**Cam drive unit for a 40-taper tool changer**

**Who and why**
- Builders of vertical machining centres want a ready cam gear unit for the double gripper arm that swaps tools between spindle and magazine.
- Each change: swing in, pull both tools, half turn, push them home, swing back.

**Targets**
- Change in 1.5 s or less, with two 8 kg tools at 250 mm radius; the arm adds 0.17 kg m².
- Tools (65.4 mm taper plus 35 mm stud) end at least 10 mm clear of the spindle.
- Parked grippers at least 200 mm from the spindle axis.
- Push and pull: 700 N.
- At rest, hold 215 N m, with at most 1 mm play at 250 mm.
- One million changes before overhaul.
- After a power cut, a fitter brings the arm home by hand.
- Room, arm home and motor off: 950 mm along the arm shaft, 400 mm wide, 190 mm deep. Mass with oil: 110 kg at most.

**Must fit**
- Arm: shaft end 40 h6, 78 mm long, pointing down, with an M12 thread for the safety cap. The arm's lock pins press on a flat ring, 85 to 105 mm across, around the shaft.
- Brake motor: 0.75 kW, 1,400 rpm, shaft 19 x 40, register 110, four M8 on 130. It stands upright at the end away from the arm.
- Signal wheel at the front: one turn per change, M6 screw, 3 mm pin 6.5 mm off centre.
- Machine plate: flat, M10 screws, drilled and cut out to suit the unit.

**Surroundings**
- Coolant spray and chips around the arm; indoor temperatures.

**Volume, cost, maker**
- 300 a year; factory cost €2,400 without motor.
- We are a machine-tool unit builder with machining, gear cutting, sheet metal, welding and assembly. Foundries, forges, moulders, heat treaters, platers and bearing, seal and belt dealers are within reach.

The designer's answer:

**What one change asks of the unit**

1. **Stroke 115 mm, swing 60°.** The tool is 65.4 + 35 = 100.4 mm long, so 115 mm leaves 14.6 mm clear. A 60° swing parks the gripper 2 x 250 x sin 30° = 250 mm from the spindle.

2. **The half turn overlaps the strokes.** One camshaft turn makes one change. The pull takes cam angles 64 to 145°, the half turn 118 to 238°, the insertion 211 to 292°. Confined to the 66° between the strokes, the half turn would need (120/66)² = 3.3 times the torque. When the stud's end leaves the spindle, the arm has turned only about half a degree, 2.3 mm at the gripper.

3. **Loads.** The half turn peaks near 112 rad/s². Tools and arm are 1.17 kg m², so the arm needs 131 N m. The pull moves at most 143 mm per radian of cam, so 700 N asks 0.143 x 700 = 100 N m of the camshaft.

**Two cams in 190 mm of depth**

4. **The camshaft lies across the depth, square to the arm shaft.** A barrel cam beside the arm shaft could push it directly. At a 47° pressure angle its radius would be 143 / tan 47° = 133 mm: 267 mm across in 190 mm of depth. A face cam with the full 115 mm in its groove would need the same 133 mm radius at half travel; with a 24 mm roller that is 2 x (133 + 57.5 + 12) = 405 mm across, wider than the whole room. I use a 160 mm face cam and levers. Its roller moves only about 31 mm, on a 105 mm arm; a link and a 125 mm rocker make that 115 mm. The closed groove drives both ways, so there is no return spring.

5. **A globoidal cam turns the arm.** It works directly between crossed axes, 120 mm apart. Six radial rollers, 20 mm across, sit on a turret. The 60° swing is one roller pitch and the half turn three, so in every dwell a rib stands between two rollers and the arm is never free.

6. **Play is set by centre distance.** Each track is 0.035 mm wider than the roller per side. The rib tapers, so bringing the cam 0.07 mm nearer closes both gaps. Both camshaft bearings sit in carriers bored 0.15 mm off centre, with 18 screw positions.

**Getting 45 rpm from the motor**

7. **Worm pair, 72 teeth to 2 starts.** It gives 36:1 and the right angle in one step. Two 6:1 spur steps with 17-tooth pinions at module 2.5 would need a 255 mm last wheel, and a bevel pair as well; the worm wheel is 186 mm. Its rim surrounds the face cam, so the two share the same depth.

8. **The belt speeds up, 30 to 26 teeth.** Without that, 1,400 / 36 = 38.9 rpm gives 1.54 s, too slow. With it the camshaft makes 44.9 rpm: 1.34 s. The motor gives 4.4 N m at the worm; at 70% efficiency that is 4.4 x 36 x 0.70 = 111 N m at the cam.

**Turning and sliding the same shaft**

9. **Arm shaft, 42CrMo4, nitrided and ground.** Six splines slide in an 80 mm hub in the turret, fully engaged at both ends of the stroke. The weakest section is the 26.5 mm neck: 215 N m gives 59 MPa in torsion. The 50 mm land stays in bush and seals throughout.

10. **Turret on two 32011 taper bearings,** cups back to back, because its rollers overhang them by about 100 mm. At 215 N m one roller carries 215 / 0.0395 = 5.4 kN.

11. **Levers on fixed pivots.** Link load reaches about 4.5 kN where insertion overlaps the turn (estimate, to be tested). Held only in the back wall, a 20 mm pivot would see 4.5 kN x 111 mm, about 635 MPa, so the cover carries its other end. The link's eyes see 4,500 / 90 = 50 MPa.

**Oil below, grease above**

12. With the arm down, 4.3 litres reach the middle of the sight glass. Cam and wheel dip about 33 mm and carry oil upward. The turret bearings and the upper worm bearing stand above the oil, so they run in grease.

**How it is made at 300 a year**

- Housing (GJL-300), motor seat (cast iron) and levers (GJS-600): sand cast. A pattern pays at this volume; a die-casting tool would not. They need draft, fillets and stock on machined faces.
- Cover: a plain 15 mm plate, sand cast in GJL-300, dowelled because it carries a bearing and the pivots.
- Cams and worm: 31CrMoV9, turned, cut, nitrided and polished. Carburised and ground tracks would last longer; the cost aim decides against them.
- Worm wheel: CuSn12, turned, its hollow teeth milled.
- Carriers, caps, collar, pulley and shafts: turned, with bearing seats finished accurately.
- Link: laser cut, then bored. Tail tube: cut and welded.
- Bought: bearings, cam followers, seals, belt, motor pulley, keys, nuts, plugs and screws.

**Building it**

1. Fit glass, plugs and both pivots to the housing.
2. Build turret, rollers and bearings into their carrier; screw it in.
3. Pass the arm shaft with its shift ring into the turret; add front cap, rod seal and collar.
4. Lower the built-up camshaft onto the turret's rollers. Fit rear carrier, shim and cap.
5. Slide levers and link onto the pivots, the rollers into face groove and shift ring.
6. Put the cover straight down its dowels, onto sealant.
7. Screw the worm, in its carrier, into mesh.
8. Add pulley, tail tube and motor seat; fill with oil. Motor pulley and belt go loose with the unit.

**Against the brief**

- Change time: to be tested. At full speed one turn takes 1.34 s, which leaves 0.16 s for starting and stopping the motor. The loaded swing peaks at about 149 N m against 111 rated, so it relies on the motor's short overload. Run-up and brake delays must first be worked out from the motor's data.
- Tool clearance: met, 14.6 mm. Parked gripper: met, 250 mm.
- 700 N: to be tested. It takes 100 of the rated 111 N m. Unless the 700 N includes it, the tools' weight adds 157 N x 0.143 = 22 N m, before arm, shaft and friction in levers, bush, splines and seals. So the push also needs overload torque, to be checked on the motor's curve.
- Holding 215 N m: to be tested. The roller's 5.4 kN must be checked against its maker's static rating, about 10 kN by estimate.
- Play: not shown yet. 0.07/45.5 + 0.02/15.5 = 2.8 mrad, 0.7 mm at 250 mm with the carriers at their middle; the rollers' own clearance and the tolerances of tracks and splines have still to be added. One screw position on, the cam is 0.05 mm nearer and about 0.4 mm is left.
- One million changes: to be tested. Roller contact is about 1,360 MPa by estimate, near the limit for nitrided steel. It stays open: the lives of tracks, followers and bearings must be calculated, and tracks that fall short carburised and ground.
- Hand return: open until the buyer confirms that the motor's brake has a hand release. With the brake released, the fitter turns the input pulley, up to 36 turns. At hand speed the worm is only about 50% efficient, so a 700 N pull needs about 5.6 N m there, which would be 170 N at its rim, with fingers beside the belt. So the pulley's M8 screw has a hexagon head, for a 13 mm spanner in the motor seat's notch, below the motor's flange; 150 mm out, the hand pushes with about 37 N. It is to be turned clockwise, which cannot loosen it, and only with the main switch locked off; its tightening torque of about 25 N m is well above the 5.6 N m.
- Coolant and chips: to be tested. A wiper and a rod seal guard the sliding shaft. Indoor temperatures suit the NBR seals, good for about -30 to 100 °C.
- Room: met, 833 x 342 x 164 mm. The rear cap stands 4 mm proud, and the carrier around it is adjusted from behind, so the machine plate needs a cut-out over 140 mm across.
- Mass: met by estimate, 90 to 95 kg plus about 4 kg of oil.
- Interfaces for arm and motor: met, 40 x 78 mm with M12, a ring flat from 81 to 109 mm, register 110 with M8 on 130. Signal wheel: screw, pin and turn fit, but the shaft ends 1 mm inside the cover, so a flat wheel over 20 mm across would rub on the seal: the buyer must confirm a hub on it, or the camshaft must grow.
- Cost: not costed; a costing against the €2,400 is due before release. Unground cams, sand castings, the plate cover and catalogue bearings serve it. Milling the wheel's teeth takes hours, so a special hob is the first saving to examine.

Other trade-offs: the arm shaft has about 0.5 mm end float by estimate, which the arm's weight takes up in the dwells. Setting the front carrier needs a dry build. Shaft and tail tube are over 100 mm longer than the stroke needs.

design.py (build123d, millimetres) builds the pieces and their assembly, and ends with product, the parts list, where each made piece names the folder of its shop programs. Its other words: bodies: what moves as one, the first standing still; joins: how the copies of a body hold; joints: a tree, each at 0 in the pose drawn; loops: pins that close a linkage; couples: gears, screws, belts and cables; followers: pushed along until they touch; order: each copy with the way it comes from, and how far; show: about six seconds of the product at work; stands: false if it is held, hung or bolted down; mounted: what a wall, door or bench holds; beside: lies by the product; pushed: stays until it is moved on; part_of: the larger machine; yearly: how many are made in a year; spec: the ratings, loads, sizes and flows of such a product; fills: oil, gas, sand, potting or vacuum in a vessel, not drawn; tolerances: datums, sizes and fits that matter, by piece. Part 1 of 2:

FILE: design.py
"""Cam box of a 40-taper tool changer: one turn of the camshaft swings, pulls, exchanges and seats."""
from math import acos, atan2, cos, degrees, hypot, pi, radians, sin, sqrt, tan

from build123d import *


def bolt_circle(d, count, start=0):
    return [(d / 2 * cos(a), d / 2 * sin(a)) for a in (radians(start + 360 * k / count) for k in range(count))]


def long(steps):
    """Turned pieces are lists of steps (diameter, length), from z = 0 up."""
    return sum(length for _, length in steps)


# Standards
PITCH = {5: 0.8, 6: 1, 8: 1.25, 10: 1.5, 12: 1.75}
TAP_DEEP, DRILL_PAST = {5: 12, 6: 12, 8: 16, 10: 20, 12: 24}, 2  # the drill goes so many pitches deeper
CLEAR = {5: 5.5, 6: 6.6, 8: 9}  # ISO 273 holes
SINK = {5: (9.5, 5.2), 6: (11, 6.5), 8: (14, 8.5)}  # counterbores for ISO 4762 heads
R14, R38, R12 = (13.157, 1.337), (16.662, 1.337), (20.955, 1.814)  # ISO 7 pipe threads: diameter, pitch
EDGE, HOLE_EDGE = 0.5, 0.3  # cut edges and the mouths of open holes are broken so much
CORD, GROOVE_W, GROOVE_DEEP, LEAD_IN, LEAD_IN_FLARE = 2, 2.8, 1.55, 2, 0.7  # O-rings
FRONT_SHIM, REAR_SHIM = 1, 0.5  # DIN 988, picked to suit: one centres the cam on the turret, the other preloads its bearings
# ISO 355 taper roller bearings: bore, outside, width, cone, cup, roller, rollers, race angle
B30206, B32011 = (30, 62, 17.25, 16, 14, 7.5, 16, 13.86), (55, 90, 23, 23, 17.5, 8.2, 24, 15)
B6004, B3205, HK2016 = (20, 42, 12), (25, 52, 20.6), (20, 26, 16)  # ball and needle bearings: bore, outside, width
# DIN 471 and 472 circlips: groove diameter, groove width, the ring's width outward from there, its thickness
CLIP_20, CLIP_25, CLIP_52 = (19, 1.3, 2.6, 1.2), (23.9, 1.3, 3, 1.2), (55, 2.15, -4.7, 2)
# DIN 6885 keys: width, height, length, depth in the shaft, in the hub
CAM_KEY, PULLEY_KEY, MOTOR_KEY = (10, 8, 80, 5, 3.3), (6, 6, 28, 3.5, 2.8), (6, 6, 32, 3.5, 2.8)

# The three axes
ARM_Y, ARM_Z = 105, 65
CAM_X, CAM_Z = 212, 185
WORM_Y, WORM_Z = 55, 300
CENTRES = CAM_Z - ARM_Z
CAM_CUPS, TURRET_CUPS = (10, 151.25), (323, 365)  # where the cups' backs lie
ECCENTRIC, SETTINGS = 0.15, 18  # of the camshaft's two carriers: each hole brings the cam 0.05 nearer the turret
ECCENTRIC_X = CAM_X + ECCENTRIC

# Housing and cover
LENGTH, DEPTH, HEIGHT, COVER, INSET = 335, 160, 340, 15, 9
WALL, DRIVE_WALL, BACK_WALL, DRAFT = 18, 24, 10, 1.5
RIB_X, RIB_W, RIB_Z = 114, 28, 266  # carries the worm's inner bearing
BOSS_Y, REAR_BOSS, PIVOT_BOSS, CAM_ROOM = 135, 156, 40, 197
COVER_SCREWS = [(x, z) for x in (INSET, LENGTH / 2 - 50, LENGTH / 2 + 50, LENGTH - INSET) for z in (INSET, HEIGHT - INSET)]
COVER_SCREWS += [(x, HEIGHT / 2 + z) for x in (INSET, LENGTH - INSET) for z in (-50, 50)]
DOWELS = [(INSET, CAM_Z), (LENGTH - INSET, CAM_Z)]
DOWEL_D, DOWEL_DEEP = 8, 20
JACK_HOLES = [(50, HEIGHT - INSET), (LENGTH / 2, HEIGHT - INSET), (INSET, 163)]  # M8
MOUNT_HOLES = [(10, 330), (LENGTH / 2, 330), (325, 330), (325, 125), (10, 130), (10, 15)]  # M10
PRY_X, PRY_W, PRY_DEEP, COVER_EDGE = 28, 10, 4, 1
GLASS_AT, FILL_AT, VENT_AT, EYE_AT = (152, 108), (315, 70), (285, 108), (102, 149)  # x, y on the top; the vent is opened to fill
GLASS_D, GLASS_SEAT, WINDOW = 32, 14, (24, 26)
DRAIN_AT = (100, 200)  # y, z on the arm's side
HOIST_AT, HOIST_DEEP = (85, 145), 18  # y, z under the motor seat: on an M10 eye here the box hangs arm down
PLATE_AT, PLATE, PLATE_R, PLATE_HOLE, RIVET_PITCH, RIVET_HOLE = (35, 84), (50, 96, 0.8), 3, 2.3, (42, 88), (2, 7)

# Cycle: (cam angle at the start, at the end, travel, share of the time at steady speed)
STROKE, GRIP = 115, 60
SWINGS = [(5, 57, GRIP, 0), (118, 238, 180, 0.4), (299, 351, -GRIP, 0)]  # pressure angle 45 at most, at the rollers' middle
PLUNGES = [(64, 145, STROKE, 0), (211, 292, -STROKE, 0)]  # the pull stud is below the spindle's drive keys before it swings past them
TRACK_PLAY, GROOVE_PLAY = 0.035, 0.035  # on each side of a roller, with the eccentric carriers at their middle; 0.07 nearer, two rollers pinch the rib

# Lift: the face cam swings the cam lever, and a link takes that to the rocker
LEVER_AT, ROCKER_AT = (101, 232), (64, 170)
PIVOTS = [LEVER_AT, ROCKER_AT]
LEVER_ARM, LEVER_PIN, ROCKER_ARM, ROCKER_PIN = 105, (170, 44), 125, (37, 5)
LEVER_Y, WEB_T, PAD_H, TIP_H, HUB_D, HUB_H, NEEDLE_SEAT, WASHER, HUB_FLOAT = 29, 13, 15, 39, 42, 60, 25.97, 1.5, 0.1
FOLLOWER_D, FOLLOWER_STUD, TIP_D, TIP_STUD, STUD_FIT = 24, 12, 22, 10, 0.02
TIP_NECK, TIP_NECK_H = 20, 6  # reaches into the shift ring's groove
LEVER_LOCK_ANGLE, TIP_LOCK_H, LOCK_THREAD = 100, 28, 15  # an M6 set screw locks each stud; its thread ends so far from the stud's axis
LINK, LINK_W, LINK_T, LINK_FLOAT, PIN_HOLE = 130, 35, 10, 0.3, 16
LINK_PIN = [(PIN_HOLE + 0.03, WEB_T), (19.99, LINK_T + 2 * LINK_FLOAT), (28, 2.5)]
PIVOT_D, PIVOT_IN_COVER = 20, 11
PIVOT = [(PIVOT_D + 0.03, 17), (28, BOSS_Y - LEVER_Y - HUB_H - WASHER), (19.99, 73.5), (PIVOT_D - 0.04, 12)]
PIVOT_GROOVE = (CLIP_20[0], long(PIVOT[:2]) + HUB_H + 2 * WASHER + HUB_FLOAT + CLIP_20[1] / 2, CLIP_20[1])

# Arm shaft and what guides it
SHAFT_X, SPLINE_LONG = -135, 329  # the splines dip 63 into the oil at each stroke
ARM_SHAFT = [(40, 78), (49.96, 195), (39.99, 50), (33.9, 345)]
RING_THREAD, SHAFT_EDGE = (40, 1.5, 18), 1.25  # diameter, pitch, length
SHAFT_NECKS = [(37.7, long(ARM_SHAFT[:3]) - RING_THREAD[2] - 2, 4), (26.5, long(ARM_SHAFT) - SPLINE_LONG - 8, 16)]
SPLINES, SPLINE_D, SPLINE_W, SPLINE_PLAY, SPLINE_ROOT = 6, 34, 7, 0.02, 26.8  # after ISO 14, 6 x 28 x 34, but centred by the flanks
RING_X, RING_W, RING_GAP = 155, 34, TIP_D + 0.03  # two like halves, neck to neck, make the groove
SHIFT_RING, SHIFT_RING_BORE = [(47, RING_GAP / 2), (82, (RING_W - RING_GAP) / 2)], [(40, RING_W / 2)]
NOSE, CAP_FLANGE = 30, 12
FRONT_CAP, FRONT_CAP_BORE = [(81.96, NOSE), (130, CAP_FLANGE), (84.94, 18)], [(60, 8), (51, 2), (55, 50)]
ROD_LIP, WIPER_LIP = 48.8, 49.2  # before the shaft spreads them
CAP_X, CAP_BOLTS = -NOSE - CAP_FLANGE, bolt_circle(108, 6)
COLLAR, COLLAR_BORE = [(110, 15)], [(58, 9), (50.6, 4), (82, 2)]
COLLAR_X, COLLAR_BOLTS = CAP_X - long(COLLAR_BORE[:2]), bolt_circle(71, 4, 45)

# Turret, its carrier and the tail tube
ROLLER_D, ROLLER_W, ROLLER_SEAT, ROLLER_AT, STUD_D, STUD_DEEP, STUD_FACE = 20, 12, 32, 16, 12, 16, 16
STATIONS = (6, 30)  # rollers, and the first one's angle
TURRET_X, SET_SCREWS = CAM_X - ROLLER_AT, bolt_circle(51, *STATIONS)
TURRET, TURRET_BORE = [(66, 40), (64.96, 64), (55.02, 85), (55, 23)], [(36, 26), (28, 80), (36, 106)]
TURRET_THREAD = (55, 2, 21)
TURRET_NECK = (52, long(TURRET) - TURRET_THREAD[2] - 2, 4)  # diameter, middle, width
CARRIER_FLANGE, CARRIER_SQUARE = 14, 110
TURRET_CARRIER = [(99, 16), (99.97, 32), (146, CARRIER_FLANGE), (109, 47)]
TURRET_CARRIER_BORE = [(89.97, 36), (82, 42), (89.97, 31)]
CARRIER_X = LENGTH - long(TURRET_CARRIER[:2])
NIPPLE_AT, NIPPLE_SEAT, NIPPLE_DEEP = 70, (12, 2), 14  # on the carrier's underside, between its bearings
CARRIER_BOLTS, TAIL_BOLTS = bolt_circle(126, 4, 45), bolt_circle(100, 4, 45)
TAIL_X, TAIL_SPIGOT, TAIL_RIM, TUBE_SOCKET, WELD_BEVEL = CARRIER_X + long(TURRET_CARRIER), 7, 11, 5, 2
TUBE_D, TUBE_WALL, TUBE_LONG, TUBE_END, BREATHER_OFF = 86, 3, 266, 10, 20
TUBE_X = TAIL_X + TAIL_RIM - TUBE_SOCKET
TAIL_FLANGE = [(89.8, TAIL_SPIGOT), (109, TAIL_RIM)]
TAIL_FLANGE_BORE = [(79, TAIL_SPIGOT + TAIL_RIM - TUBE_SOCKET), (TUBE_D + 0.3, TUBE_SOCKET)]
TAIL_END = [(TUBE_D - 2 * TUBE_WALL - 0.5, TUBE_SOCKET), (TUBE_D, TUBE_END)]

# Camshaft and cams
CAMSHAFT_Y, FACE_Y, CAM_KEY_AT = 1, 45, 86
TIMING_AT, TIMING_HOLE = (0, -6.5), (3, 6)  # for the signal wheel's pin; at home it is uppermost
CAMSHAFT = [(20, 9.5), (30.02, 16.75), (36, 17.75), (31.99, 88.5), (30.02, 16.5)]
CAM_BORE, CAM_HALF, THROAT, WRAP, TRACK_FLOOR, TRACK_CORNER = 32, 28, 34.5, 42, 50.5, 5
CAM_SPIGOT, CAM_HUB = (79.98, 5), (42, 1)
CAM_LIP = (CENTRES - THROAT * cos(radians(WRAP)), THROAT * sin(radians(WRAP)))
CAM_SIDE = CENTRES - CAM_HALF / tan(radians(WRAP))
# Each track: its roller's angle at home, and the cam angles at which it enters and leaves the rim
TRACKS = [(-90, 26, 184), (-150, 142, 214), (-210, 170, 514), (-270, 200, 330), (-150, 320, 396)]
FACE_CAM, GROOVE_DEPTH = [(160, 18), (56, 9)], 13

# Eccentric carriers of the camshaft's bearings; their bores run out past the spigots
FRONT_CARRIER, FRONT_CARRIER_BORE, FRONT_HOLES = [(102, 10), (71.97, 5.5)], [(62, 20)], bolt_circle(88, SETTINGS, 30)
REAR_CARRIER, REAR_CARRIER_BORE, REAR_HOLES = [(139.6, 10), (109.97, 15)], [(104.4, 7), (62, 22)], bolt_circle(124, SETTINGS, 30)
REAR_CAP, REAR_CAP_HOLLOW, REAR_CAP_RING = [(80, 4), (104, 7), (61.95, 1.75 - REAR_SHIM)], (54, 3), 72
FRONT_BOLTS, REAR_BOLTS, REAR_CAP_BOLTS = FRONT_HOLES[::3], REAR_HOLES[::3], bolt_circle(92, 6, 30)
SETTING_DEEP = 8.5  # these threads stop short of going through

# Worm pair
MODULE, TEETH, STARTS, LEAD_ANGLE, BACKLASH, WORM_LONG = 2.5, 72, 2, 5.85, 0.2, 60
WHEEL_R = MODULE * TEETH / 2 / cos(radians(LEAD_ANGLE))
WORM_R = WORM_Z - CAM_Z - WHEEL_R
WORM_ROOT, LEAD = WORM_R - 1.25 * MODULE, STARTS * 2 * pi * WHEEL_R / TEETH
WHEEL_W, WHEEL_BOLTS, WHEEL_DOWELS = 20, bolt_circle(110, 4, 45), bolt_circle(110, 2)
WHEEL, WHEEL_BORE = [(2 * (WHEEL_R + MODULE), WHEEL_W), (170, 6), (148, 6)], [(161, 19), (80, 13)]
WORM_X = 113
WORM = [(20.01, B6004[2]), (26, 57), (2 * (WORM_R + MODULE), WORM_LONG), (32, 84.4), (25.01, 23.6), (24.96, 16), (19.99, 39.5)]
WORM_GROOVE = (CLIP_25[0], long(WORM[:4]) + B3205[2] + CLIP_25[1] / 2, CLIP_25[1])

# Input, for an 8M toothed belt; its bearing stands above the oil, so it is a sealed one, and it takes the worm's thrust both ways
INPUT_FLANGE, INPUT_BOLTS = 15, bolt_circle(71, 4, 22.5)
INPUT_CARRIER, INPUT_CARRIER_BORE = [(59, 7), (59.97, 9), (80, INPUT_FLANGE), (60, 14)], [(52, 28), (44, 6), (36, 3.5), (40, 7.5)]
INPUT_X, INPUT_BEARING_X = LENGTH - long(INPUT_CARRIER[:2]), WORM_X + long(WORM[:4])
INPUT_GROOVE = (CLIP_52[0], INPUT_BEARING_X - INPUT_X - CLIP_52[1] / 2, CLIP_52[1])
BELT_PITCH, PULLEY_TEETH, MOTOR_TEETH, BELT_TEETH, TOOTH_GAP, TOOTH_DEEP, TOOTH_R = 8, 26, 30, 50, 5.3, 3.6, 0.8
PULLEY_X, PULLEY_HUB, PULLEY_W, PULLEY_BORE, PULLEY_KEY_AT = 366, 19, 21, 20, 383
PULLEY = [(56, PULLEY_HUB), (BELT_PITCH * PULLEY_TEETH / pi - 1.37, PULLEY_W)]

# Motor seat, about the motor's axis: x to the back, y up
MOTOR_Y, MOTOR_Z = 80, 215.5
SEAT_H, SEAT_BASE, SEAT_TOP, SEAT_WALL, SEAT_W, SEAT_D = 95, 12, 15, 11, 160, 184
SEAT_FOOT, SEAT_LOW, SEAT_HIGH = -80, -76, 119  # lower edge of the foot, of the wall; upper edge of both
SEAT_CORNER, SEAT_ROUND, SEAT_FILLET = 46, 15, 3
SEAT_MOUTH = [(-90, 1), (-50, 38), (8, 38), (17, 80), (-90, 80)]  # foot and wall are open toward the input pulley
SEAT_NOTCH = (19, 67)  # the corner of what is left out right through, for the pulley and its screw
SEAT_WINDOWS, SEAT_WINDOW_D = [(54, 92, 57), (-51, -50, 57)], 32
MOTOR_SPIGOT, MOTOR_BOLTS = 110, bolt_circle(130, 4, 45)  # FF130 flange: IEC 71 B5, or frame 80 with the reduced one
SEAT_SCREWS, SEAT_SLOT = [(69, 101.5), (68, -71.5), (-57, -71.5)], (16, 10)  # the seat goes on with motor and belt, and slides to tension it
MOTOR_PULLEY_W, MOTOR_FLANGE, MOTOR_HUB, MOTOR_SHAFT = 22, (83, 1.5), (56, 13), 19

UP = (Align.CENTER, Align.CENTER, Align.MIN)
DOWN = (Align.CENTER, Align.CENTER, Align.MAX)


# ---------------------------------------------------------------- shared features
def outline(steps, bore=False, edge=EDGE):
    """Corners (r, z) of a stepped shaft or bore, its outside edges chamfered."""
    side, z, corners = -1 if bore else 1, 0, []
    for k, (d, length) in enumerate(steps):
        before, after = [n not in range(len(steps)) or side * (d - steps[n][0]) > 2.4 * edge for n in (k - 1, k + 1)]
        corners += [(d / 2 - side * edge, z), (d / 2, z + edge)] if before else [(d / 2, z)]
        z += length
        corners += [(d / 2, z - edge), (d / 2 - side * edge, z)] if after else [(d / 2, z)]
    return corners


def turned(steps, bore=None, edge=EDGE):
    inside = outline(bore, bore=True) if bore else [(0, 0), (0, long(steps))]
    with BuildSketch() as half:
        Polygon(*outline(steps, edge=edge), *inside[::-1], align=None)
    revolve(Plane.XZ * half.face(), Axis.Z)


def groove(root, z, width, outer=200):
    with BuildSketch(Plane.XY.offset(z)) as ring:
        Circle(outer / 2)
        Circle(root / 2, mode=Mode.SUBTRACT)
    extrude(ring.sketch, width / 2, both=True, mode=Mode.SUBTRACT)


def ring_seat(steps, k):
    """Root diameter, height and width of the O-ring groove in the middle of a spigot."""
    return round(steps[k][0]) - 2 * GROOVE_DEEP, long(steps[:k]) + steps[k][1] / 2, GROOVE_W


def face_at(z, way=1):
    """A face square to the axis that looks up or down; x keeps its direction."""
    return Plane((0, 0, z), (1, 0, 0), (0, 0, way))


def bored(d, depth):
    Cylinder(d / 2, depth, align=DOWN, mode=Mode.SUBTRACT)


def broken(d):
    Cone(d / 2, d / 2 + HOLE_EDGE, HOLE_EDGE, align=DOWN, mode=Mode.SUBTRACT)


def tapped(d, depth=None):
    depth = depth or TAP_DEEP[d]
    bored(d, depth)
    bored(d - PITCH[d], depth + DRILL_PAST * PITCH[d])


def sunk(d, depth):
    bored(CLEAR[d], depth)
    bored(*SINK[d])


def hub_keyway(bore, key):
    Box(bore / 2 + key[4], key[0], 200, align=(Align.MIN, Align.CENTER, Align.CENTER), mode=Mode.SUBTRACT)


def key_floor(shaft, key, z):
    return Plane((shaft / 2 - key[3], 0, z), (0, 0, 1), (1, 0, 0))


def shaft_keyway(shaft, key, z):
    with BuildSketch(key_floor(shaft, key, z)) as slot:
        SlotOverall(key[2], key[0])
    extrude(slot.sketch, key[1], mode=Mode.SUBTRACT)


def on_arm(x, way=1):
    return Plane((x, ARM_Y, ARM_Z), (0, 0, 1), (way, 0, 0)).location


def on_worm(x, way=1):
    return Plane((x, WORM_Y, WORM_Z), (0, 0, 1), (way, 0, 0)).location


def on_cam(y, way=1, x=CAM_X, z=CAM_Z):
    return Plane((x, y, z), (1, 0, 0), (0, way, 0)).location


def around(place, points):
    return [place * Pos(at) for at in points]


ON_SEAT = Plane((LENGTH, MOTOR_Y, MOTOR_Z), (0, 1, 0), (1, 0, 0)).location
ON_FRONT, ON_REAR = on_cam(COVER, 1, ECCENTRIC_X), on_cam(DEPTH - REAR_CARRIER[0][1], 1, ECCENTRIC_X)
ON_HOIST = Pos(LENGTH, *HOIST_AT) * Rot(0, 90, 0)
ON_NIPPLE = Pos(NIPPLE_SEAT[1] - TURRET_CARRIER[3][0] / 2, 0, NIPPLE_AT) * Rot(0, -90, 0)
ON_LEVER_LOCK = Pos(LEVER_ARM, 0, WEB_T / 2) * Rot(0, 0, LEVER_LOCK_ANGLE) * Rot(0, 90, 0)  # from the far edge, which spares the stud's thin wall
ON_TIP_LOCK = Pos(ROCKER_ARM, 0, TIP_LOCK_H) * Rot(0, 90, 0)
RIVETS = [Pos(*PLATE_AT, HEIGHT) * at for at in GridLocations(*RIVET_PITCH, 2, 2)]
HOUSING_BORES = [  # mouth, diameter, depth
    (on_arm(0, -1), 85, 180),  # front cap; the shift ring passes
    (on_arm(LENGTH), 96, 142), (on_arm(LENGTH), 100, 50),  # room for the rollers; turret carrier
    (on_worm(LENGTH), 36, LENGTH - WORM_X + 20), (on_worm(LENGTH), B6004[1], LENGTH - WORM_X + 1),  # open seat of the floating bearing
    (on_worm(LENGTH), 60, LENGTH - WORM_X - B6004[2] - 1),  # input carrier; the worm passes
    (ON_REAR, 110, 20), (on_cam(DEPTH, 1, ECCENTRIC_X), 140, REAR_CARRIER[0][1]),  # rear carrier
    (on_cam(COVER, -1, ECCENTRIC_X), CAM_ROOM, BOSS_Y - COVER),  # the cam turns between machined faces
    *[(on_cam(BOSS_Y - 10, -1, *at), PIVOT_BOSS + 6, 10) for at in PIVOTS],
    *[(on_cam(BOSS_Y, -1, *at), PIVOT_D, PIVOT[0][1] + 1) for at in PIVOTS],
    (Pos(*GLASS_AT, HEIGHT), *WINDOW), (Pos(*GLASS_AT, HEIGHT), GLASS_D, GLASS_SEAT)]
LEAD_INS = [(mouth, d, LEAD_IN) for mouth, d in ((on_arm(0, -1), 85), (on_arm(LENGTH), 100), (on_worm(LENGTH), 60), (ON_REAR, 110))]
LEAD_INS += [(on_cam(DEPTH, 1, ECCENTRIC_X), 140, LEAD_IN_FLARE)]
HOUSING_THREADS = [
    ([on_cam(COVER, -1, *at) for at in COVER_SCREWS], 8), ([on_cam(DEPTH, 1, *at) for at in MOUNT_HOLES], 10),
    (around(on_arm(LENGTH), CARRIER_BOLTS) + around(ON_SEAT, SEAT_SCREWS), 8), (around(on_worm(LENGTH), INPUT_BOLTS), 5),
    (around(on_arm(0, -1), CAP_BOLTS), 6), ([Pos(*EYE_AT, HEIGHT)], 10)]  # the last takes a lifting eye
PORTS = [(Pos(*FILL_AT, HEIGHT), R38, 22), (Pos(*VENT_AT, HEIGHT), R14, 26), (Pos(0, *DRAIN_AT) * Rot(0, -90, 0), R12, 26)]
OPEN_HOLES = [*[(mouth, size[0]) for mouth, size, _ in PORTS], (Pos(*GLASS_AT, HEIGHT), GLASS_D), (Pos(*EYE_AT, HEIGHT), 10),
              *[(on_cam(DEPTH, 1, *at), 10) for at in MOUNT_HOLES]]
COVER_BORES = [(on_cam(0, -1), 35, 7.5), (on_cam(0, -1), 31, COVER),  # the seal and its stop
               (ON_FRONT, round(FRONT_CARRIER[1][0]), COVER - CAM_CUPS[0] + FRONT_SHIM)]


# ---------------------------------------------------------------- cam laws
def modified_sine(t, steady):
    """From 0 to 1, with a stretch at steady speed in the middle."""
    t = min(max(t, 0), 1)
    if t > 0.5:
        return 1 - modified_sine(1 - t, steady)
    u = min(t / (1 - steady), 0.5)
    ramp = pi * u - sin(4 * pi * u) / 4 if u < 0.125 else 2 + pi * u - 2.25 * sin((pi + 4 * pi * u) / 3)
    return ((1 - steady) * (ramp - 4 * pi * u) + 4 * pi * t) / ((1 - steady) * (4 + pi) + 4 * pi * steady)


def travel(moves, angle):
    turns, angle = divmod(angle, 360)
    return sum(size * (turns + modified_sine((angle - start) / (end - start), steady)) for start, end, size, steady in moves)


def rate(moves, angle):
    return (travel(moves, angle + 0.01) - travel(moves, angle - 0.01)) / 0.02


def levers(angle):
    """Where cam lever, link and rocker lie at a cam angle, in the face cam's plane."""
    lever, rocker = (Vector(x - CAM_X, CAM_Z - z) for x, z in PIVOTS)
    on_rocker = Location(rocker, degrees(acos((RING_X - travel(PLUNGES, angle) - ROCKER_AT[0]) / ROCKER_ARM)))
    far, arm = (on_rocker * Pos(ROCKER_PIN)).position, Vector(LEVER_PIN)
    span = far - lever
    spread = acos((span.length ** 2 + arm.length ** 2 - LINK ** 2) / (2 * span.length * arm.length))
    on_lever = Location(lever, degrees(atan2(span.Y, span.X) - spread - atan2(arm.Y, arm.X)))
    along = (on_lever * Pos(LEVER_PIN)).position - far
    return on_lever, Location(far + along / 2, degrees(atan2(along.Y, along.X))), on_rocker


def lever_angle(angle):
    return levers(angle)[0].orientation.Z - levers(0)[0].orientation.Z


def groove_flank(angle, side, inset=0):
    """A point of the face cam's outer (1) or inner (-1) flank, or so far inside the groove."""
    def centre(a):
        return (Rot(0, 0, -a) * levers(a)[0] * Pos(LEVER_ARM, 0)).position
    along = (centre(angle + 0.01) - centre(angle - 0.01)).normalized()
    return centre(angle) + along.rotate(Axis.Z, 90 * side) * (FOLLOWER_D / 2 + GROOVE_PLAY - inset)


ON_LEVER, ON_LINK, ON_ROCKER = (on_cam(LEVER_Y) * at for at in levers(0))
ON_PINS = [ON_LEVER * Pos(LEVER_PIN), ON_ROCKER * Pos(ROCKER_PIN)]


def track_point(roller, angle, r, half):
    """Radius and height at which a roller's skin, r from the turret's axis and half off its own, touches the cam at that angle."""
    turn = angle
    for _ in range(20):  # on a slope it touches ahead of its axis or behind it
        swing = radians(roller + travel(SWINGS, turn))
        slope = atan2(r * rate(SWINGS, turn), CENTRES - r * cos(swing))
        behind, across = half * sin(slope), half * cos(slope)
        out = CENTRES - r * cos(swing) + across * sin(swing)
        turn = angle + degrees(atan2(behind, out))
    return Vector(hypot(out, behind), -r * sin(swing) - across * cos(swing))


def track_section(roller, angle):
    """What a turret roller sweeps, in a plane through the cam's axis."""
    half, foot = ROLLER_D / 2 + TRACK_PLAY, TRACK_FLOOR - TRACK_CORNER
    flank = [(foot + (THROAT - 3 - foot) * k / 4, half) for k in range(5)]
    corner = [(foot + y, half - TRACK_CORNER + x) for x, y in bolt_circle(2 * TRACK_CORNER, 16)[:5]]
    with BuildSketch() as section:
        with BuildLine():
            for curve in (flank, corner):
                sides = [[track_point(roller, angle, r, side * off) for r, off in curve] for side in (1, -1)]
                for points in sides:
                    add(Edge.make_spline(points, parameters=list(range(5))))
                Line(sides[0][-1], sides[1][-1])
        make_face()
    return Rot(0, 0, -angle) * Plane.YZ.location * section.face()


# ---------------------------------------------------------------- castings; stock is what the machined faces get
def housing_casting(stock=0):
    with BuildPart() as casting:
        with BuildSketch(Plane.XZ.offset(stock - COVER)):
            with Locations((LENGTH / 2, HEIGHT / 2)):
                Rectangle(LENGTH + 3 * stock, HEIGHT + 3 * stock)
        extrude(amount=COVER - DEPTH - 2 * stock, taper=1 if stock else 0)
        with BuildPart(mode=Mode.SUBTRACT) as room:
            with BuildSketch(Plane.XZ.offset(5 - COVER)):
                with Locations((WALL, WALL)):
                    Rectangle(LENGTH - WALL - DRIVE_WALL, HEIGHT - 2 * WALL, align=Align.MIN)
                with Locations((RIB_X, RIB_Z)):
                    Rectangle(RIB_W, HEIGHT, align=(Align.CENTER, Align.MIN), mode=Mode.SUBTRACT)
                fillet(vertices(), 10)
            extrude(amount=COVER + BACK_WALL - DEPTH - 5)
            draft(room.faces().sort_by(Axis.Y)[1:-1], Plane.ZX.offset(COVER), DRAFT)
            for d, centres in ((REAR_BOSS, [(CAM_X, CAM_Z)]), (PIVOT_BOSS, PIVOTS)):
                with Locations(*[on_cam(DEPTH - BACK_WALL, -1, *at) for at in centres]):
                    Cone(d / 2 + 2, d / 2, DEPTH - BACK_WALL - BOSS_Y + stock, align=UP, mode=Mode.SUBTRACT)
            fillet(room.faces().sort_by(Axis.Y)[-1].edges(), 4)
    return casting.part


def make_housing():
    with BuildPart() as housing:
        add(housing_casting())
        chamfer([edge for axis in (Axis.X, Axis.Z) for end in (0, -1) for edge in housing.faces().sort_by(axis)[end].edges()], EDGE)
        for mouth, d, depth in HOUSING_BORES + [(mouth, size[0], depth) for mouth, size, depth in PORTS]:
            with Locations(mouth):
                bored(d, depth)
        for mouths, d in HOUSING_THREADS:
            with Locations(*mouths):
                tapped(d)
        for mouth, d, depth in LEAD_INS:
            with Locations(mouth):
                Cone(d / 2, d / 2 + LEAD_IN_FLARE, depth, align=DOWN, mode=Mode.SUBTRACT)
        for mouth, d in OPEN_HOLES:
            with Locations(mouth):
                broken(d)
        with Locations(*around(ON_REAR, REAR_HOLES)):
            tapped(5, SETTING_DEEP)
        with Locations(ON_HOIST):
            tapped(10, HOIST_DEEP)
        with Locations(*[on_cam(COVER, -1, *at) for at in DOWELS]):
            bored(DOWEL_D, DOWEL_DEEP)
        with Locations(*RIVETS):
            bored(*RIVET_HOLE)
    return housing.part


def cover_casting(stock=0):
    with BuildPart() as casting:
        with BuildSketch(Plane.XZ.offset(stock)):
            with Locations((LENGTH / 2, HEIGHT / 2)):
                Rectangle(LENGTH + 2 * stock, HEIGHT + 2 * stock)
        extrude(amount=-COVER - 2 * stock, taper=DRAFT if stock else 0)
    return casting.part


def make_cover():
    """It lifts straight off and leaves the works in the housing. Bedded on liquid sealant, which isn't drawn"""
    with BuildPart() as cover:
        add(cover_casting())
        chamfer(cover.edges().filter_by(Axis.Y), COVER_EDGE)
        chamfer(cover.faces().sort_by(Axis.Y)[-1].edges(), EDGE)
        for mouth, d, depth in COVER_BORES:
            with Locations(mouth):
                bored(d, depth)
        chamfer(cover.faces().sort_by(Axis.Y)[0].edges(), COVER_EDGE)
        with Locations(*[on_cam(0, -1, *at) for at in COVER_SCREWS]):
            sunk(8, COVER)
            broken(SINK[8][0])
        with Locations(*[on_cam(0, -1, *at) for at in DOWELS + JACK_HOLES]):
            bored(8, COVER)
            broken(8)
        with Locations(*around(ON_FRONT, FRONT_HOLES)):
            tapped(5, SETTING_DEEP)
        with Locations(*[on_cam(COVER, 1, *at) for at in PIVOTS]):
            bored(PIVOT_D, PIVOT_IN_COVER)
        with Locations(on_cam(COVER, 1, PRY_X, HEIGHT)):  # pry notch
            bored(PRY_W, PRY_DEEP)
    return cover.part


def seat_casting(stock=0):
    """Foot, wall and motor plate are flush at the sides; only their corners stand out."""
    under, sole, over = SEAT_H - SEAT_TOP, face_at(-4), face_at(SEAT_H + 4)
    with BuildPart() as casting:
        with BuildSketch(sole) as wall:  # eight-sided
            with Locations((0, SEAT_LOW)):
                Rectangle(SEAT_W + 0.4, SEAT_HIGH - SEAT_LOW + 0.2, align=(Align.CENTER, Align.MIN))
            chamfer(vertices(), SEAT_CORNER)
            fillet(vertices(), SEAT_ROUND)
        extrude(amount=SEAT_H + stock + 4, taper=1)
        for z, way, d, thick in ((SEAT_BASE, -1, 2 * SEAT_D, SEAT_BASE + 4), (under, 1, SEAT_D, SEAT_TOP + stock)):
            with Locations(face_at(z, way)):
                Cone(d / 2, d / 2 - thick * tan(radians(1)), thick, align=UP)
            fillet(casting.edges(Select.NEW).filter_by(Plane.XY).filter_by_position(Axis.Z, z - 1, z + 1), SEAT_FILLET)
        with BuildSketch(sole), Locations((0, SEAT_HIGH)):
            RectangleRounded(SEAT_W, 2 * SEAT_HIGH, 5, align=(Align.CENTER, Align.MAX))
        extrude(amount=SEAT_H + 10, taper=1, mode=Mode.INTERSECT)
        split(bisect_by=Plane.XY.offset(-stock))
        with Locations((0, SEAT_FOOT)):
            Box(SEAT_D, SEAT_D, SEAT_H, align=(Align.CENTER, Align.MAX, Align.CENTER), mode=Mode.SUBTRACT)
        with BuildPart(mode=Mode.SUBTRACT) as room:
            with BuildSketch(Plane.XY.offset(SEAT_BASE)):
                offset(wall.sketch_local, -SEAT_WALL)
            extrude(amount=under - SEAT_BASE, taper=1)
            fillet(room.edges().filter_by(Plane.XY), 2.5)
            with Locations(face_at(under)), Locations(*MOTOR_BOLTS[2:]):  # bosses where the motor's screws meet the wall
                Cone(8.5, 9, 10, align=DOWN, mode=Mode.SUBTRACT)
        with BuildSketch(sole):
            Polygon(*SEAT_MOUTH, align=None)
            fillet(vertices(), 5)
        extrude(amount=under + 4, mode=Mode.SUBTRACT)
        with BuildSketch(over, mode=Mode.PRIVATE) as notch, Locations(SEAT_NOTCH):
            RectangleRounded(SEAT_W, SEAT_W, 8, align=(Align.MAX, Align.MIN))
        extrude(-notch.sketch.face(), SEAT_H + 8, taper=1, mode=Mode.SUBTRACT)
        with Locations(over):
            Cone(MOTOR_SPIGOT / 2 - 3.5, MOTOR_SPIGOT / 2 - 3, SEAT_TOP + 5, align=DOWN, mode=Mode.SUBTRACT)
        with BuildSketch(), Locations(*SEAT_SCREWS, *[(x, SEAT_FOOT) for x, _ in SEAT_SCREWS[1:]]):  # cored slots; the lower two are open
            SlotOverall(*SEAT_SLOT, rotation=90)
        extrude(amount=SEAT_BASE, both=True, mode=Mode.SUBTRACT)
        for at in SEAT_WINDOWS:  # to feel the belt's tension
            with Locations(Pos(at) * Rot(0, 0, 45) * Rot(0, 90, 0)):
                Cylinder(SEAT_WINDOW_D / 2, 2 * SEAT_WALL, mode=Mode.SUBTRACT)
    return casting.part


def make_motor_seat():
    with BuildPart() as seat:
        add(seat_casting())
        with Locations(face_at(SEAT_H)):
            bored(MOTOR_SPIGOT, SEAT_TOP + 1)
            with Locations(*MOTOR_BOLTS):
                tapped(8)
    return seat.part


def lever_casting(arm, height, eyes, stock):
    """A flat web between a long hub and the pad that carries the roller."""
    with BuildPart() as casting:
        with BuildSketch(Plane.XY.offset(-3)):
            for at, r in (((0, 0), HUB_D / 2 + 2), *eyes):
                with Locations(at):
                    Circle(r)
            make_hull()
        extrude(amount=HUB_H + 3 + stock, taper=DRAFT)
        split(bisect_by=Plane.XY.offset(-stock))
        with BuildSketch(Plane.XZ):
            Polygon((HUB_D / 2, WEB_T), (arm - 15, WEB_T), (arm - 11, 70), (HUB_D / 2 - 1.5, 70), align=None)
            fillet(vertices().group_by(Axis.Y)[0], 5)
            with Locations((arm - 30, height + stock)):
                Rectangle(arm + 30, HUB_H, align=Align.MIN)
        revolve(axis=Axis.Z, mode=Mode.SUBTRACT)
    return casting.part


def cam_lever_casting(stock=0):
    return lever_casting(LEVER_ARM, PAD_H, [((LEVER_ARM, 0), 12.5), (LEVER_PIN, 16)], stock)


def rocker_casting(stock=0):
    return lever_casting(ROCKER_ARM, TIP_H, [((ROCKER_ARM, 0), 14)], stock)


def lever_bores(arm, stud, pin, lock):
    for at, d in (((0, 0), NEEDLE_SEAT), ((arm, 0), stud), (pin, PIN_HOLE)):
        with Locations(at):
            Hole(d / 2)
    with Locations(lock * Pos(0, 0, LOCK_THREAD)):
        bored(6, LOCK_THREAD)
        Cylinder(CLEAR[6] / 2, arm, align=UP, mode=Mode.SUBTRACT)


def make_cam_lever():
    with BuildPart() as lever:
        add(cam_lever_casting())
        lever_bores(LEVER_ARM, FOLLOWER_STUD, LEVER_PIN, ON_LEVER_LOCK)
    return lever.part


def make_rocker():
    with BuildPart() as rocker:
        add(rocker_casting())
        lever_bores(ROCKER_ARM, TIP_STUD, ROCKER_PIN, ON_TIP_LOCK)
        with Locations((ROCKER_ARM, 0, TIP_H - TIP_NECK_H)):
            add(make_ring(TIP_NECK, 60, TIP_NECK_H), mode=Mode.SUBTRACT)
    return rocker.part


def make_link():
    with BuildPart() as link:
        with BuildSketch():
            SlotCenterToCenter(LINK, LINK_W)
            with GridLocations(LINK, 0, 2, 1):
                Circle(NEEDLE_SEAT / 2, mode=Mode.SUBTRACT)
        extrude(amount=LINK_T)
    return link.part


def make_link_pin():
    with BuildPart() as pin:
        turned(LINK_PIN)
    return pin.part


def make_rocker_pivot():
    """Pressed into the back wall; the cover slides onto its other end."""
    with BuildPart() as pivot:
        turned(PIVOT)
        groove(*PIVOT_GROOVE)
    return pivot.part


# ---------------------------------------------------------------- cams and worm pair
def make_globoidal_cam():
    lip, other_lip = CAM_LIP, (CAM_LIP[0], -CAM_LIP[1])
    with BuildPart() as cam:
        with BuildSketch(Plane.XZ):
            with BuildLine():
                ThreePointArc(other_lip, (CENTRES - THROAT, 0), lip)
                Polyline(lip, (CAM_SIDE, CAM_HALF), (0, CAM_HALF), (0, -CAM_HALF), (CAM_SIDE, -CAM_HALF), other_lip)
            make_face()
        revolve(axis=Axis.Z)
        for (d, height), way in ((CAM_HUB, 1), (CAM_SPIGOT, -1)):
            with Locations(face_at(way * CAM_HALF, way)):
                Cylinder(d / 2, height, align=UP)
        Hole(CAM_BORE / 2)
        chamfer(cam.edges().group_by(Axis.Z)[0] + cam.edges().group_by(Axis.Z)[-1], 0.5)
        hub_keyway(CAM_BORE, CAM_KEY)
        with Locations(face_at(-CAM_HALF, -1)):
            with Locations(*WHEEL_BOLTS):
                tapped(8)
            with Locations(*WHEEL_DOWELS):
                bored(DOWEL_D, DOWEL_DEEP)
        for roller, start, end in TRACKS:
            loft([track_section(roller, a) for a in range(start, end + 1, 2)], mode=Mode.SUBTRACT)
    return cam.part


def make_face_cam():
    with BuildPart() as cam:
        turned(FACE_CAM, [(CAM_BORE, long(FACE_CAM))])
        hub_keyway(CAM_BORE, CAM_KEY)
        with BuildSketch():
            for side, mode in ((1, Mode.ADD), (-1, Mode.SUBTRACT)):
                with BuildLine():
                    Spline(*[groove_flank(a, side) for a in range(0, 360, 2)], periodic=True)
                make_face(mode=mode)
        extrude(amount=GROOVE_DEPTH, dir=(0, 0, 1), mode=Mode.SUBTRACT)
    return cam.part


def worm_gap(r):
    return LEAD / STARTS / 2 + 2 * (r - WORM_R) * tan(radians(20))


def tooth_space(off):
    """What the worm rolls out of the wheel, so far off its middle plane; heights count from the pitch circle."""
    def rack(height, side):
        thick = LEAD / STARTS - worm_gap(hypot(WORM_R - height, off)) + BACKLASH
        return side * thick / 2 - LEAD * atan2(off, WORM_R - height) / (2 * pi)

    def rolled(height, side):
        x = 0.02 * height / (rack(height - 0.01, side) - rack(height + 0.01, side))
        return Vector(x, WHEEL_R + height).rotate(Axis.Z, degrees((x - rack(height, side)) / WHEEL_R))
    root, over = WORM_R - sqrt((WORM_R + 1.25 * MODULE) ** 2 - off ** 2), 1.2 * MODULE
    flanks = [[rolled(root + (over - root) * k / 5, side) for k in range(6)] for side in (-1, 1)]
    with BuildSketch() as space:
        with BuildLine():
            for flank in flanks:
                Spline(*flank)
            SagittaArc(flanks[1][0], flanks[0][0], 0.3 * MODULE)
            Line(flanks[0][-1], flanks[1][-1])
        make_face()
    return Pos(0, 0, WHEEL_W / 2 + off) * space.face()


def make_worm_wheel():
    cut = loft([tooth_space((WHEEL_W / 2 + 1) * k / 3) for k in range(-3, 4)])
    with BuildPart() as wheel:
        turned(WHEEL, WHEEL_BORE)
        with PolarLocations(0, TEETH):
            add(cut, mode=Mode.SUBTRACT)
        with Locations(face_at(WHEEL_BORE[0][1], -1)):
            with Locations(*WHEEL_BOLTS):
                sunk(8, WHEEL_BORE[1][1])
            with Locations(*WHEEL_DOWELS):
                bored(DOWEL_D, WHEEL_BORE[1][1])
    return wheel.part


def make_worm_shaft():
    root, over = WORM_ROOT, WORM_R + 1.2 * MODULE
    with BuildPart() as turn:
        with BuildSketch(Plane.XZ):
            Polygon(*[(r, side * worm_gap(r) / 2) for r, side in ((root, -1), (over, -1), (over, 1), (root, 1))], align=None)
        sweep(path=Edge.make_helix(LEAD, LEAD, WORM_R), is_frenet=True)
    with BuildPart() as shaft:
        turned(WORM)
        groove(*WORM_GROOVE)
        for k in range(-6, 5):
            with Locations((0, 0, CAM_X - WORM_X + (k - 0.5) * LEAD / STARTS)):
                add(turn.part, mode=Mode.SUBTRACT)
        shaft_keyway(PULLEY_BORE, PULLEY_KEY, PULLEY_KEY_AT - WORM_X)
        with Locations(face_at(long(WORM))):
            tapped(8)
    return shaft.part


def make_camshaft():
    with BuildPart() as shaft:
        turned(CAMSHAFT)
        shaft_keyway(CAM_BORE, CAM_KEY, CAM_KEY_AT - CAMSHAFT_Y)
        with Locations(face_at(0, -1)):  # takes the machine's signal wheel
            tapped(6)
        with Locations(Pos(TIMING_AT) * face_at(0, -1).location):
            bored(*TIMING_HOLE)
    return shaft.part


def pulley_section(teeth):
    r = (BELT_PITCH * teeth / pi - 1.37) / 2
    with BuildSketch() as section:
        Circle(r - TOOTH_R)
        with PolarLocations(r, teeth):
            SlotOverall(2 * (TOOTH_DEEP + TOOTH_R), TOOTH_GAP + 2 * TOOTH_R, mode=Mode.SUBTRACT)
        offset(amount=TOOTH_R)
    return section.face()


def make_input_pulley():
    with BuildPart() as pulley:
        turned(PULLEY, [(PULLEY_BORE, long(PULLEY))])
        extrude(pulley_section(PULLEY_TEETH), long(PULLEY), mode=Mode.INTERSECT)
        hub_keyway(PULLEY_BORE, PULLEY_KEY)
    return pulley.part


# ---------------------------------------------------------------- arm shaft and turret
def spline_gap(stock=0):
    """Corners of the space between two splines, about the x axis."""
    apex, slope = ((SPLINE_W - SPLINE_PLAY) / 2 + stock) / sin(pi / SPLINES), tan(pi / SPLINES)
    return [(x, side * (x - apex) * slope) for x, side in ((SPLINE_ROOT / 2, -1), (18, -1), (18, 1), (SPLINE_ROOT / 2, 1))]


def make_arm_shaft():
    with BuildPart() as shaft:
        turned(ARM_SHAFT, edge=SHAFT_EDGE)  # the first step takes the arm's 40 x 45 clamp rings
        for neck in SHAFT_NECKS:
            groove(*neck)
        with BuildSketch(face_at(long(ARM_SHAFT))):
            with PolarLocations(0, SPLINES, 30):
                Polygon(*spline_gap(), align=None)
        extrude(amount=-SPLINE_LONG, mode=Mode.SUBTRACT)
        with Locations(face_at(0, -1)):  # for the arm's safety cap
            tapped(12)
    return shaft.part


def spline_bore(stock=0):
    with BuildSketch() as section:
        with PolarLocations(SPLINE_D / 2, SPLINES):
            Rectangle(SPLINE_D, SPLINE_W - 2 * stock)
        Circle(SPLINE_D / 2, mode=Mode.INTERSECT)
    return section.face()


def make_turret():
    with BuildPart() as turret:
        turned(TURRET, TURRET_BORE, SHAFT_EDGE)
        groove(*TURRET_NECK)
        extrude(spline_bore(), long(TURRET), mode=Mode.SUBTRACT)
        with PolarLocations(0, *STATIONS), Locations(Pos(ROLLER_SEAT, 0, ROLLER_AT) * Rot(0, 90, 0)):
            bored(STUD_D, STUD_DEEP)
            Cylinder(STUD_FACE / 2, 2, align=UP, mode=Mode.SUBTRACT)
        with Locations(face_at(0, -1)), Locations(*SET_SCREWS):
            bored(6, ROLLER_AT)
    return turret.part


def make_shift_ring():
    with BuildPart() as ring:
        turned(SHIFT_RING, SHIFT_RING_BORE)
    return ring.part


# ---------------------------------------------------------------- carriers and caps
def make_front_cap():
    with BuildPart() as cap:
        turned(FRONT_CAP, FRONT_CAP_BORE)
        groove(*ring_seat(FRONT_CAP, 2))
        with Locations((0, ARM_Y - DEPTH, NOSE)):  # flush with the mounting face
            Box(100, 20, CAP_FLANGE, align=(Align.CENTER, Align.MAX, Align.MIN), mode=Mode.SUBTRACT)
        with Locations(face_at(NOSE, -1)), Locations(*CAP_BOLTS):
            sunk(6, CAP_FLANGE)
        with Locations(face_at(0, -1)), Locations(*COLLAR_BOLTS):
            tapped(5)
    return cap.part


def make_collar():
    """Keeps the rod seal in and carries the wiper; the arm's lock pins bear on it."""
    with BuildPart() as collar:
        turned(COLLAR, COLLAR_BORE)
        with Locations(face_at(0, -1)), Locations(*COLLAR_BOLTS):
            sunk(5, long(COLLAR))
    return collar.part


def make_turret_carrier():
    with BuildPart() as carrier:
        turned(TURRET_CARRIER, TURRET_CARRIER_BORE)
        groove(*ring_seat(TURRET_CARRIER, 1))
        Box(CARRIER_SQUARE, CARRIER_SQUARE, long(TURRET_CARRIER), align=UP, mode=Mode.INTERSECT)
        with Locations(face_at(long(TURRET_CARRIER))):
            with Locations(*CARRIER_BOLTS):
                bored(CLEAR[8], long(TURRET_CARRIER))
            with Locations(*TAIL_BOLTS):
                tapped(5)
        with Locations(ON_NIPPLE):  # M6
            bored(6, NIPPLE_DEEP)
            Cylinder(NIPPLE_SEAT[0] / 2, NIPPLE_DEEP, align=UP, mode=Mode.SUBTRACT)
    return carrier.part


def make_tail_flange():
    with BuildPart() as flange:
        turned(TAIL_FLANGE, TAIL_FLANGE_BORE)
        groove(*ring_seat(TAIL_FLANGE, 0))
        with Locations(face_at(long(TAIL_FLANGE))):  # the seam lies flush in this bevel, clear of the screws' heads
            Cone(TAIL_FLANGE_BORE[1][0] / 2, TAIL_FLANGE_BORE[1][0] / 2 + WELD_BEVEL, WELD_BEVEL, align=DOWN, mode=Mode.SUBTRACT)
        with Locations(*TAIL_BOLTS):
            Hole(CLEAR[5] / 2)
    return flange.part


def make_tail_end():
    with BuildPart() as end:
        turned(TAIL_END)
        with Locations((-BREATHER_OFF, 0)):
            Hole(R38[0] / 2)
    return end.part


def make_input_carrier():
    with BuildPart() as carrier:
        turned(INPUT_CARRIER, INPUT_CARRIER_BORE)
        groove(*ring_seat(INPUT_CARRIER, 1))
        groove(B3205[0], *INPUT_GROOVE[1:], outer=INPUT_GROOVE[0])
        with Locations(*INPUT_BOLTS):
            Hole(CLEAR[5] / 2)
    return carrier.part


def eccentric_ring(steps, bore, bolts):
    turned(steps)
    with Locations((-ECCENTRIC, 0)):
        add(make_revolved(*outline(bore, bore=True), (0, long(bore)), (0, 0)), mode=Mode.SUBTRACT)
    with Locations(face_at(0, -1)), Locations(*bolts):
        sunk(5, steps[0][1])


def make_front_carrier():
    with BuildPart() as carrier:
        eccentric_ring(FRONT_CARRIER, FRONT_CARRIER_BORE, FRONT_BOLTS)
    return carrier.part


def make_rear_carrier():
    with BuildPart() as carrier:
        eccentric_ring(REAR_CARRIER, REAR_CARRIER_BORE, REAR_BOLTS)
        groove(*ring_seat(REAR_CARRIER, 1))
        with Locations(face_at(REAR_CARRIER_BORE[0][1], -1)), Locations((-ECCENTRIC, 0)), Locations(*REAR_CAP_BOLTS):
            tapped(5)
    return carrier.part


def make_rear_cap():
    """Its spigot preloads the camshaft's bearings through the shim."""
    with BuildPart() as cap:
        turned(REAR_CAP)
        groove(REAR_CAP_RING - GROOVE_W, long(REAR_CAP[:2]), 2 * GROOVE_DEEP, REAR_CAP_RING + GROOVE_W)
        with Locations(face_at(long(REAR_CAP))):
            bored(*REAR_CAP_HOLLOW)
        with Locations(face_at(REAR_CAP[0][1], -1)), Locations(*REAR_CAP_BOLTS):
            sunk(5, REAR_CAP[1][1])
    return cap.part


def make_tail_tube():
    return make_ring(TUBE_D - 2 * TUBE_WALL, TUBE_D, TUBE_LONG)


def make_nameplate():
    with BuildPart() as plate:
        with BuildSketch():
            RectangleRounded(*PLATE[:2], PLATE_R)
            with GridLocations(*RIVET_PITCH, 2, 2):
                Circle(PLATE_HOLE / 2, mode=Mode.SUBTRACT)
        extrude(amount=PLATE[2])
    return plate.part


# ---------------------------------------------------------------- bought parts
def make_ring(bore, outside, width):
    with BuildPart() as ring:
        Cylinder(outside / 2, width, align=UP)
        Hole(bore / 2)
    return ring.part


def make_revolved(*corners):
    with BuildPart() as part:
        with BuildSketch(Plane.XZ):
            Polygon(*corners, align=None)
        revolve(axis=Axis.Z)
    return part.part


def make_taper_bearing(bore, outside, width, cone_w, cup_w, roller, rollers, angle):
    """The cup, its back on z = 0, and the cone with rollers and cage."""
    pitch, low, high = (bore + outside) / 4, width - 0.87 * cone_w, width - 0.19 * cone_w
    lean, middle = angle / (1 + roller / pitch / 2), (low + high) / 2
    apex = middle - pitch / tan(radians(lean))
    race = [(z - apex) * tan(radians(angle)) + 0.04 for z in (0, cup_w)]
    small, large = [(z - apex) * tan(radians(2 * lean - angle)) + 0.08 for z in (low, high)]
    taper, flare, cage = 0.34 * cone_w * tan(radians(angle - lean)), 0.41 * cone_w * tan(radians(lean)), pitch + 0.2 * roller
    cup = make_revolved((race[0], 0), (outside / 2 - 0.7, 0), (outside / 2, 0.7), (outside / 2, cup_w), (race[1], cup_w))
    with BuildPart() as cone:
        with Locations((0, 0, middle)):
            Cone(cage - flare, cage + flare, 0.82 * cone_w)
            Cone(cage - flare - 0.12 * roller, cage + flare - 0.12 * roller, 0.82 * cone_w, mode=Mode.SUBTRACT)
            with PolarLocations(pitch, rollers):
                Cone(roller / 2 - taper, roller / 2 + taper, high - low, rotation=(0, lean, 0))
        add(make_revolved((bore / 2, width - cone_w), (small + 0.12 * roller, width - cone_w), (small + 0.12 * roller, low), (small, low),
                          (large, high), (large + 0.35 * roller, high), (large + 0.35 * roller, width), (bore / 2 + 0.7, width), (bore / 2, width - 0.7)))
    return cup, cone.part


def make_ball_bearing(bore, outside, width):
    """The inner ring, and the outer one with the balls' room filled"""
    shoulder = bore + 0.32 * (outside - bore)
    return make_ring(bore, shoulder, width), make_ring(shoulder + 0.6, outside, width)

def make_circlip(seat, _, wide, thick):
    with BuildPart() as clip:
        with BuildSketch():
            for (r, x), mode in zip(sorted([(seat / 2, 0), (seat / 2 + 0.8 * wide, -0.2 * wide)])[::-1], (Mode.ADD, Mode.SUBTRACT)):
                with Locations((x, 0)):
                    Circle(r, mode=mode)
            Rectangle(seat, seat / 3, align=(Align.MIN, Align.CENTER), mode=Mode.SUBTRACT)
            with PolarLocations(seat / 2 + 0.8 * wide, 2, -20, 80):  # lugs
                Circle(0.75 * abs(wide))
                Circle(1, mode=Mode.SUBTRACT)
        extrude(amount=thick)
    return clip.part


def make_wiper():
    """Its lip points to +z."""
    lip, big = WIPER_LIP / 2, COLLAR_BORE[0][0] / 2
    return make_revolved((lip + 1, 0), (big, 0), (big, 5), (lip + 2.4, 5), (lip + 0.8, 8), (lip, 8), (lip + 1, 4))


def make_nipple():
    with BuildPart() as nipple:
        add(make_revolved((0, 3), (1.25, 3), (1.25, -5.5), (2.4, -5.5), (3, -4.9), (3, 3), (2.45, 4.4), (2.45, 5.8),
                          (3.25, 6.8), (3.25, 7.9), (1.6, 10.5), (0, 10.5)))
        with BuildSketch():
            RegularPolygon(3.5, 6, major_radius=False, rotation=30)
        extrude(amount=3)
    return nipple.part


def make_seal(shaft, outside, width=7):
    """A lip seal or U-cup, open toward +z."""
    r, big = shaft / 2, outside / 2
    return make_revolved((r + 0.4, 0), (big, 0), (big, width), (big - 1.5, width), (big - 1.8, 2.5), (r + 2.2, 2.5), (r + 1.8, width), (r + 0.5, width), (r, 5.5), (r, 4.5))


def make_o_ring(bore):
    with BuildPart() as ring:
        Torus((bore + CORD) / 2, CORD / 2)
    return ring.part


def socket(z, across, depth):
    with BuildSketch(face_at(z)) as hexagon:
        RegularPolygon(across / 2, 6, major_radius=False)
    extrude(hexagon.sketch, -depth, mode=Mode.SUBTRACT)


def make_cap_screw(d, length):
    head, key = {5: (8.5, 4), 6: (10, 5), 8: (13, 6)}[d]
    with BuildPart() as screw:
        Cylinder(head / 2, d, align=UP)
        Cylinder(d / 2, length, align=DOWN)
        chamfer(screw.edges().group_by(Axis.Z)[0] + screw.edges().group_by(Axis.Z)[-1], d / 10)
        socket(d, key, 0.55 * d)
    return screw.part


def make_hex_screw(d, length, across, height):
    with BuildPart() as screw:
        with BuildSketch():
            RegularPolygon(across / 2, 6, major_radius=False)
        extrude(amount=height)
        Cylinder(d / 2, length, align=DOWN)
        chamfer(screw.edges().group_by(Axis.Z)[0], d / 10)
    return screw.part


def make_plug(d, length, key):
    """A headless pipe plug or set screw, its top on z = 0; a plug's taper is left out"""
    with BuildPart() as plug:
        Cylinder(d / 2, length, align=DOWN)
        chamfer(plug.edges().filter_by(GeomType.CIRCLE), 0.6)
        socket(0, key, length / 2)
    return plug.part


def make_lock_nut(d, outside, width):
    with BuildPart() as nut:
        add(make_ring(d, outside, width))
        chamfer(nut.edges().group_by(Axis.Z)[0].sort_by(SortBy.RADIUS)[-1], 3)
        with PolarLocations(outside / 2, 3, 60):
            Box(5, 6, width, align=UP, mode=Mode.SUBTRACT)
    return nut.part


def make_stepped(steps, seat=0, bore=None):
    """A plain round part, the top of its first steps on z = 0."""
    with BuildPart() as part:
        turned(steps, bore)
    return Compound([Pos(0, 0, -long(steps[:seat])) * part.solid()])


def make_key(key):
    with BuildPart() as part:
        with BuildSketch():
            SlotOverall(key[2], key[0])
        extrude(amount=key[1])
        chamfer(part.edges().group_by(Axis.Z)[0] + part.edges().group_by(Axis.Z)[-1], 0.3)
    return part.part


def make_motor_pulley():
    """Keyed on the motor's 19 x 40 shaft, hub to the motor, and set in line with the input pulley."""
    with BuildPart() as pulley:
        extrude(pulley_section(MOTOR_TEETH), MOTOR_PULLEY_W)
        with Locations((0, 0, 0), (0, 0, MOTOR_PULLEY_W - MOTOR_FLANGE[1])):
            Cylinder(MOTOR_FLANGE[0] / 2, MOTOR_FLANGE[1], align=UP)
        Cylinder(MOTOR_HUB[0] / 2, MOTOR_PULLEY_W + MOTOR_HUB[1], align=UP)
        Hole(MOTOR_SHAFT / 2)
        chamfer(pulley.edges().group_by(Axis.Z)[-1], 1)
        hub_keyway(MOTOR_SHAFT, MOTOR_KEY)
        with Locations(Pos(MOTOR_HUB[0] / 2, 0, MOTOR_PULLEY_W + MOTOR_HUB[1] / 2) * Rot(0, 90, 0)):  # its set screw is left out
            bored(6, MOTOR_HUB[0] / 2)
    return pulley.part


def make_belt(across=74):
    straight = (BELT_TEETH * BELT_PITCH - pi * across) / 2
    with BuildPart() as belt:
        with BuildSketch():
            SlotCenterToCenter(straight, across + 3.4)
            SlotCenterToCenter(straight, across - 1.4, mode=Mode.SUBTRACT)
            path = SlotCenterToCenter(straight, across - 3, mode=Mode.PRIVATE).wire()
            with Locations(*[path @ (k / BELT_TEETH) for k in range(BELT_TEETH)]):
                Circle(2.5)
        extrude(amount=15)
    return belt.part


def o_ring_on(place, steps, k):
    root, z, _ = ring_seat(steps, k)
    return place * Pos(0, 0, z) * make_o_ring(round(root))
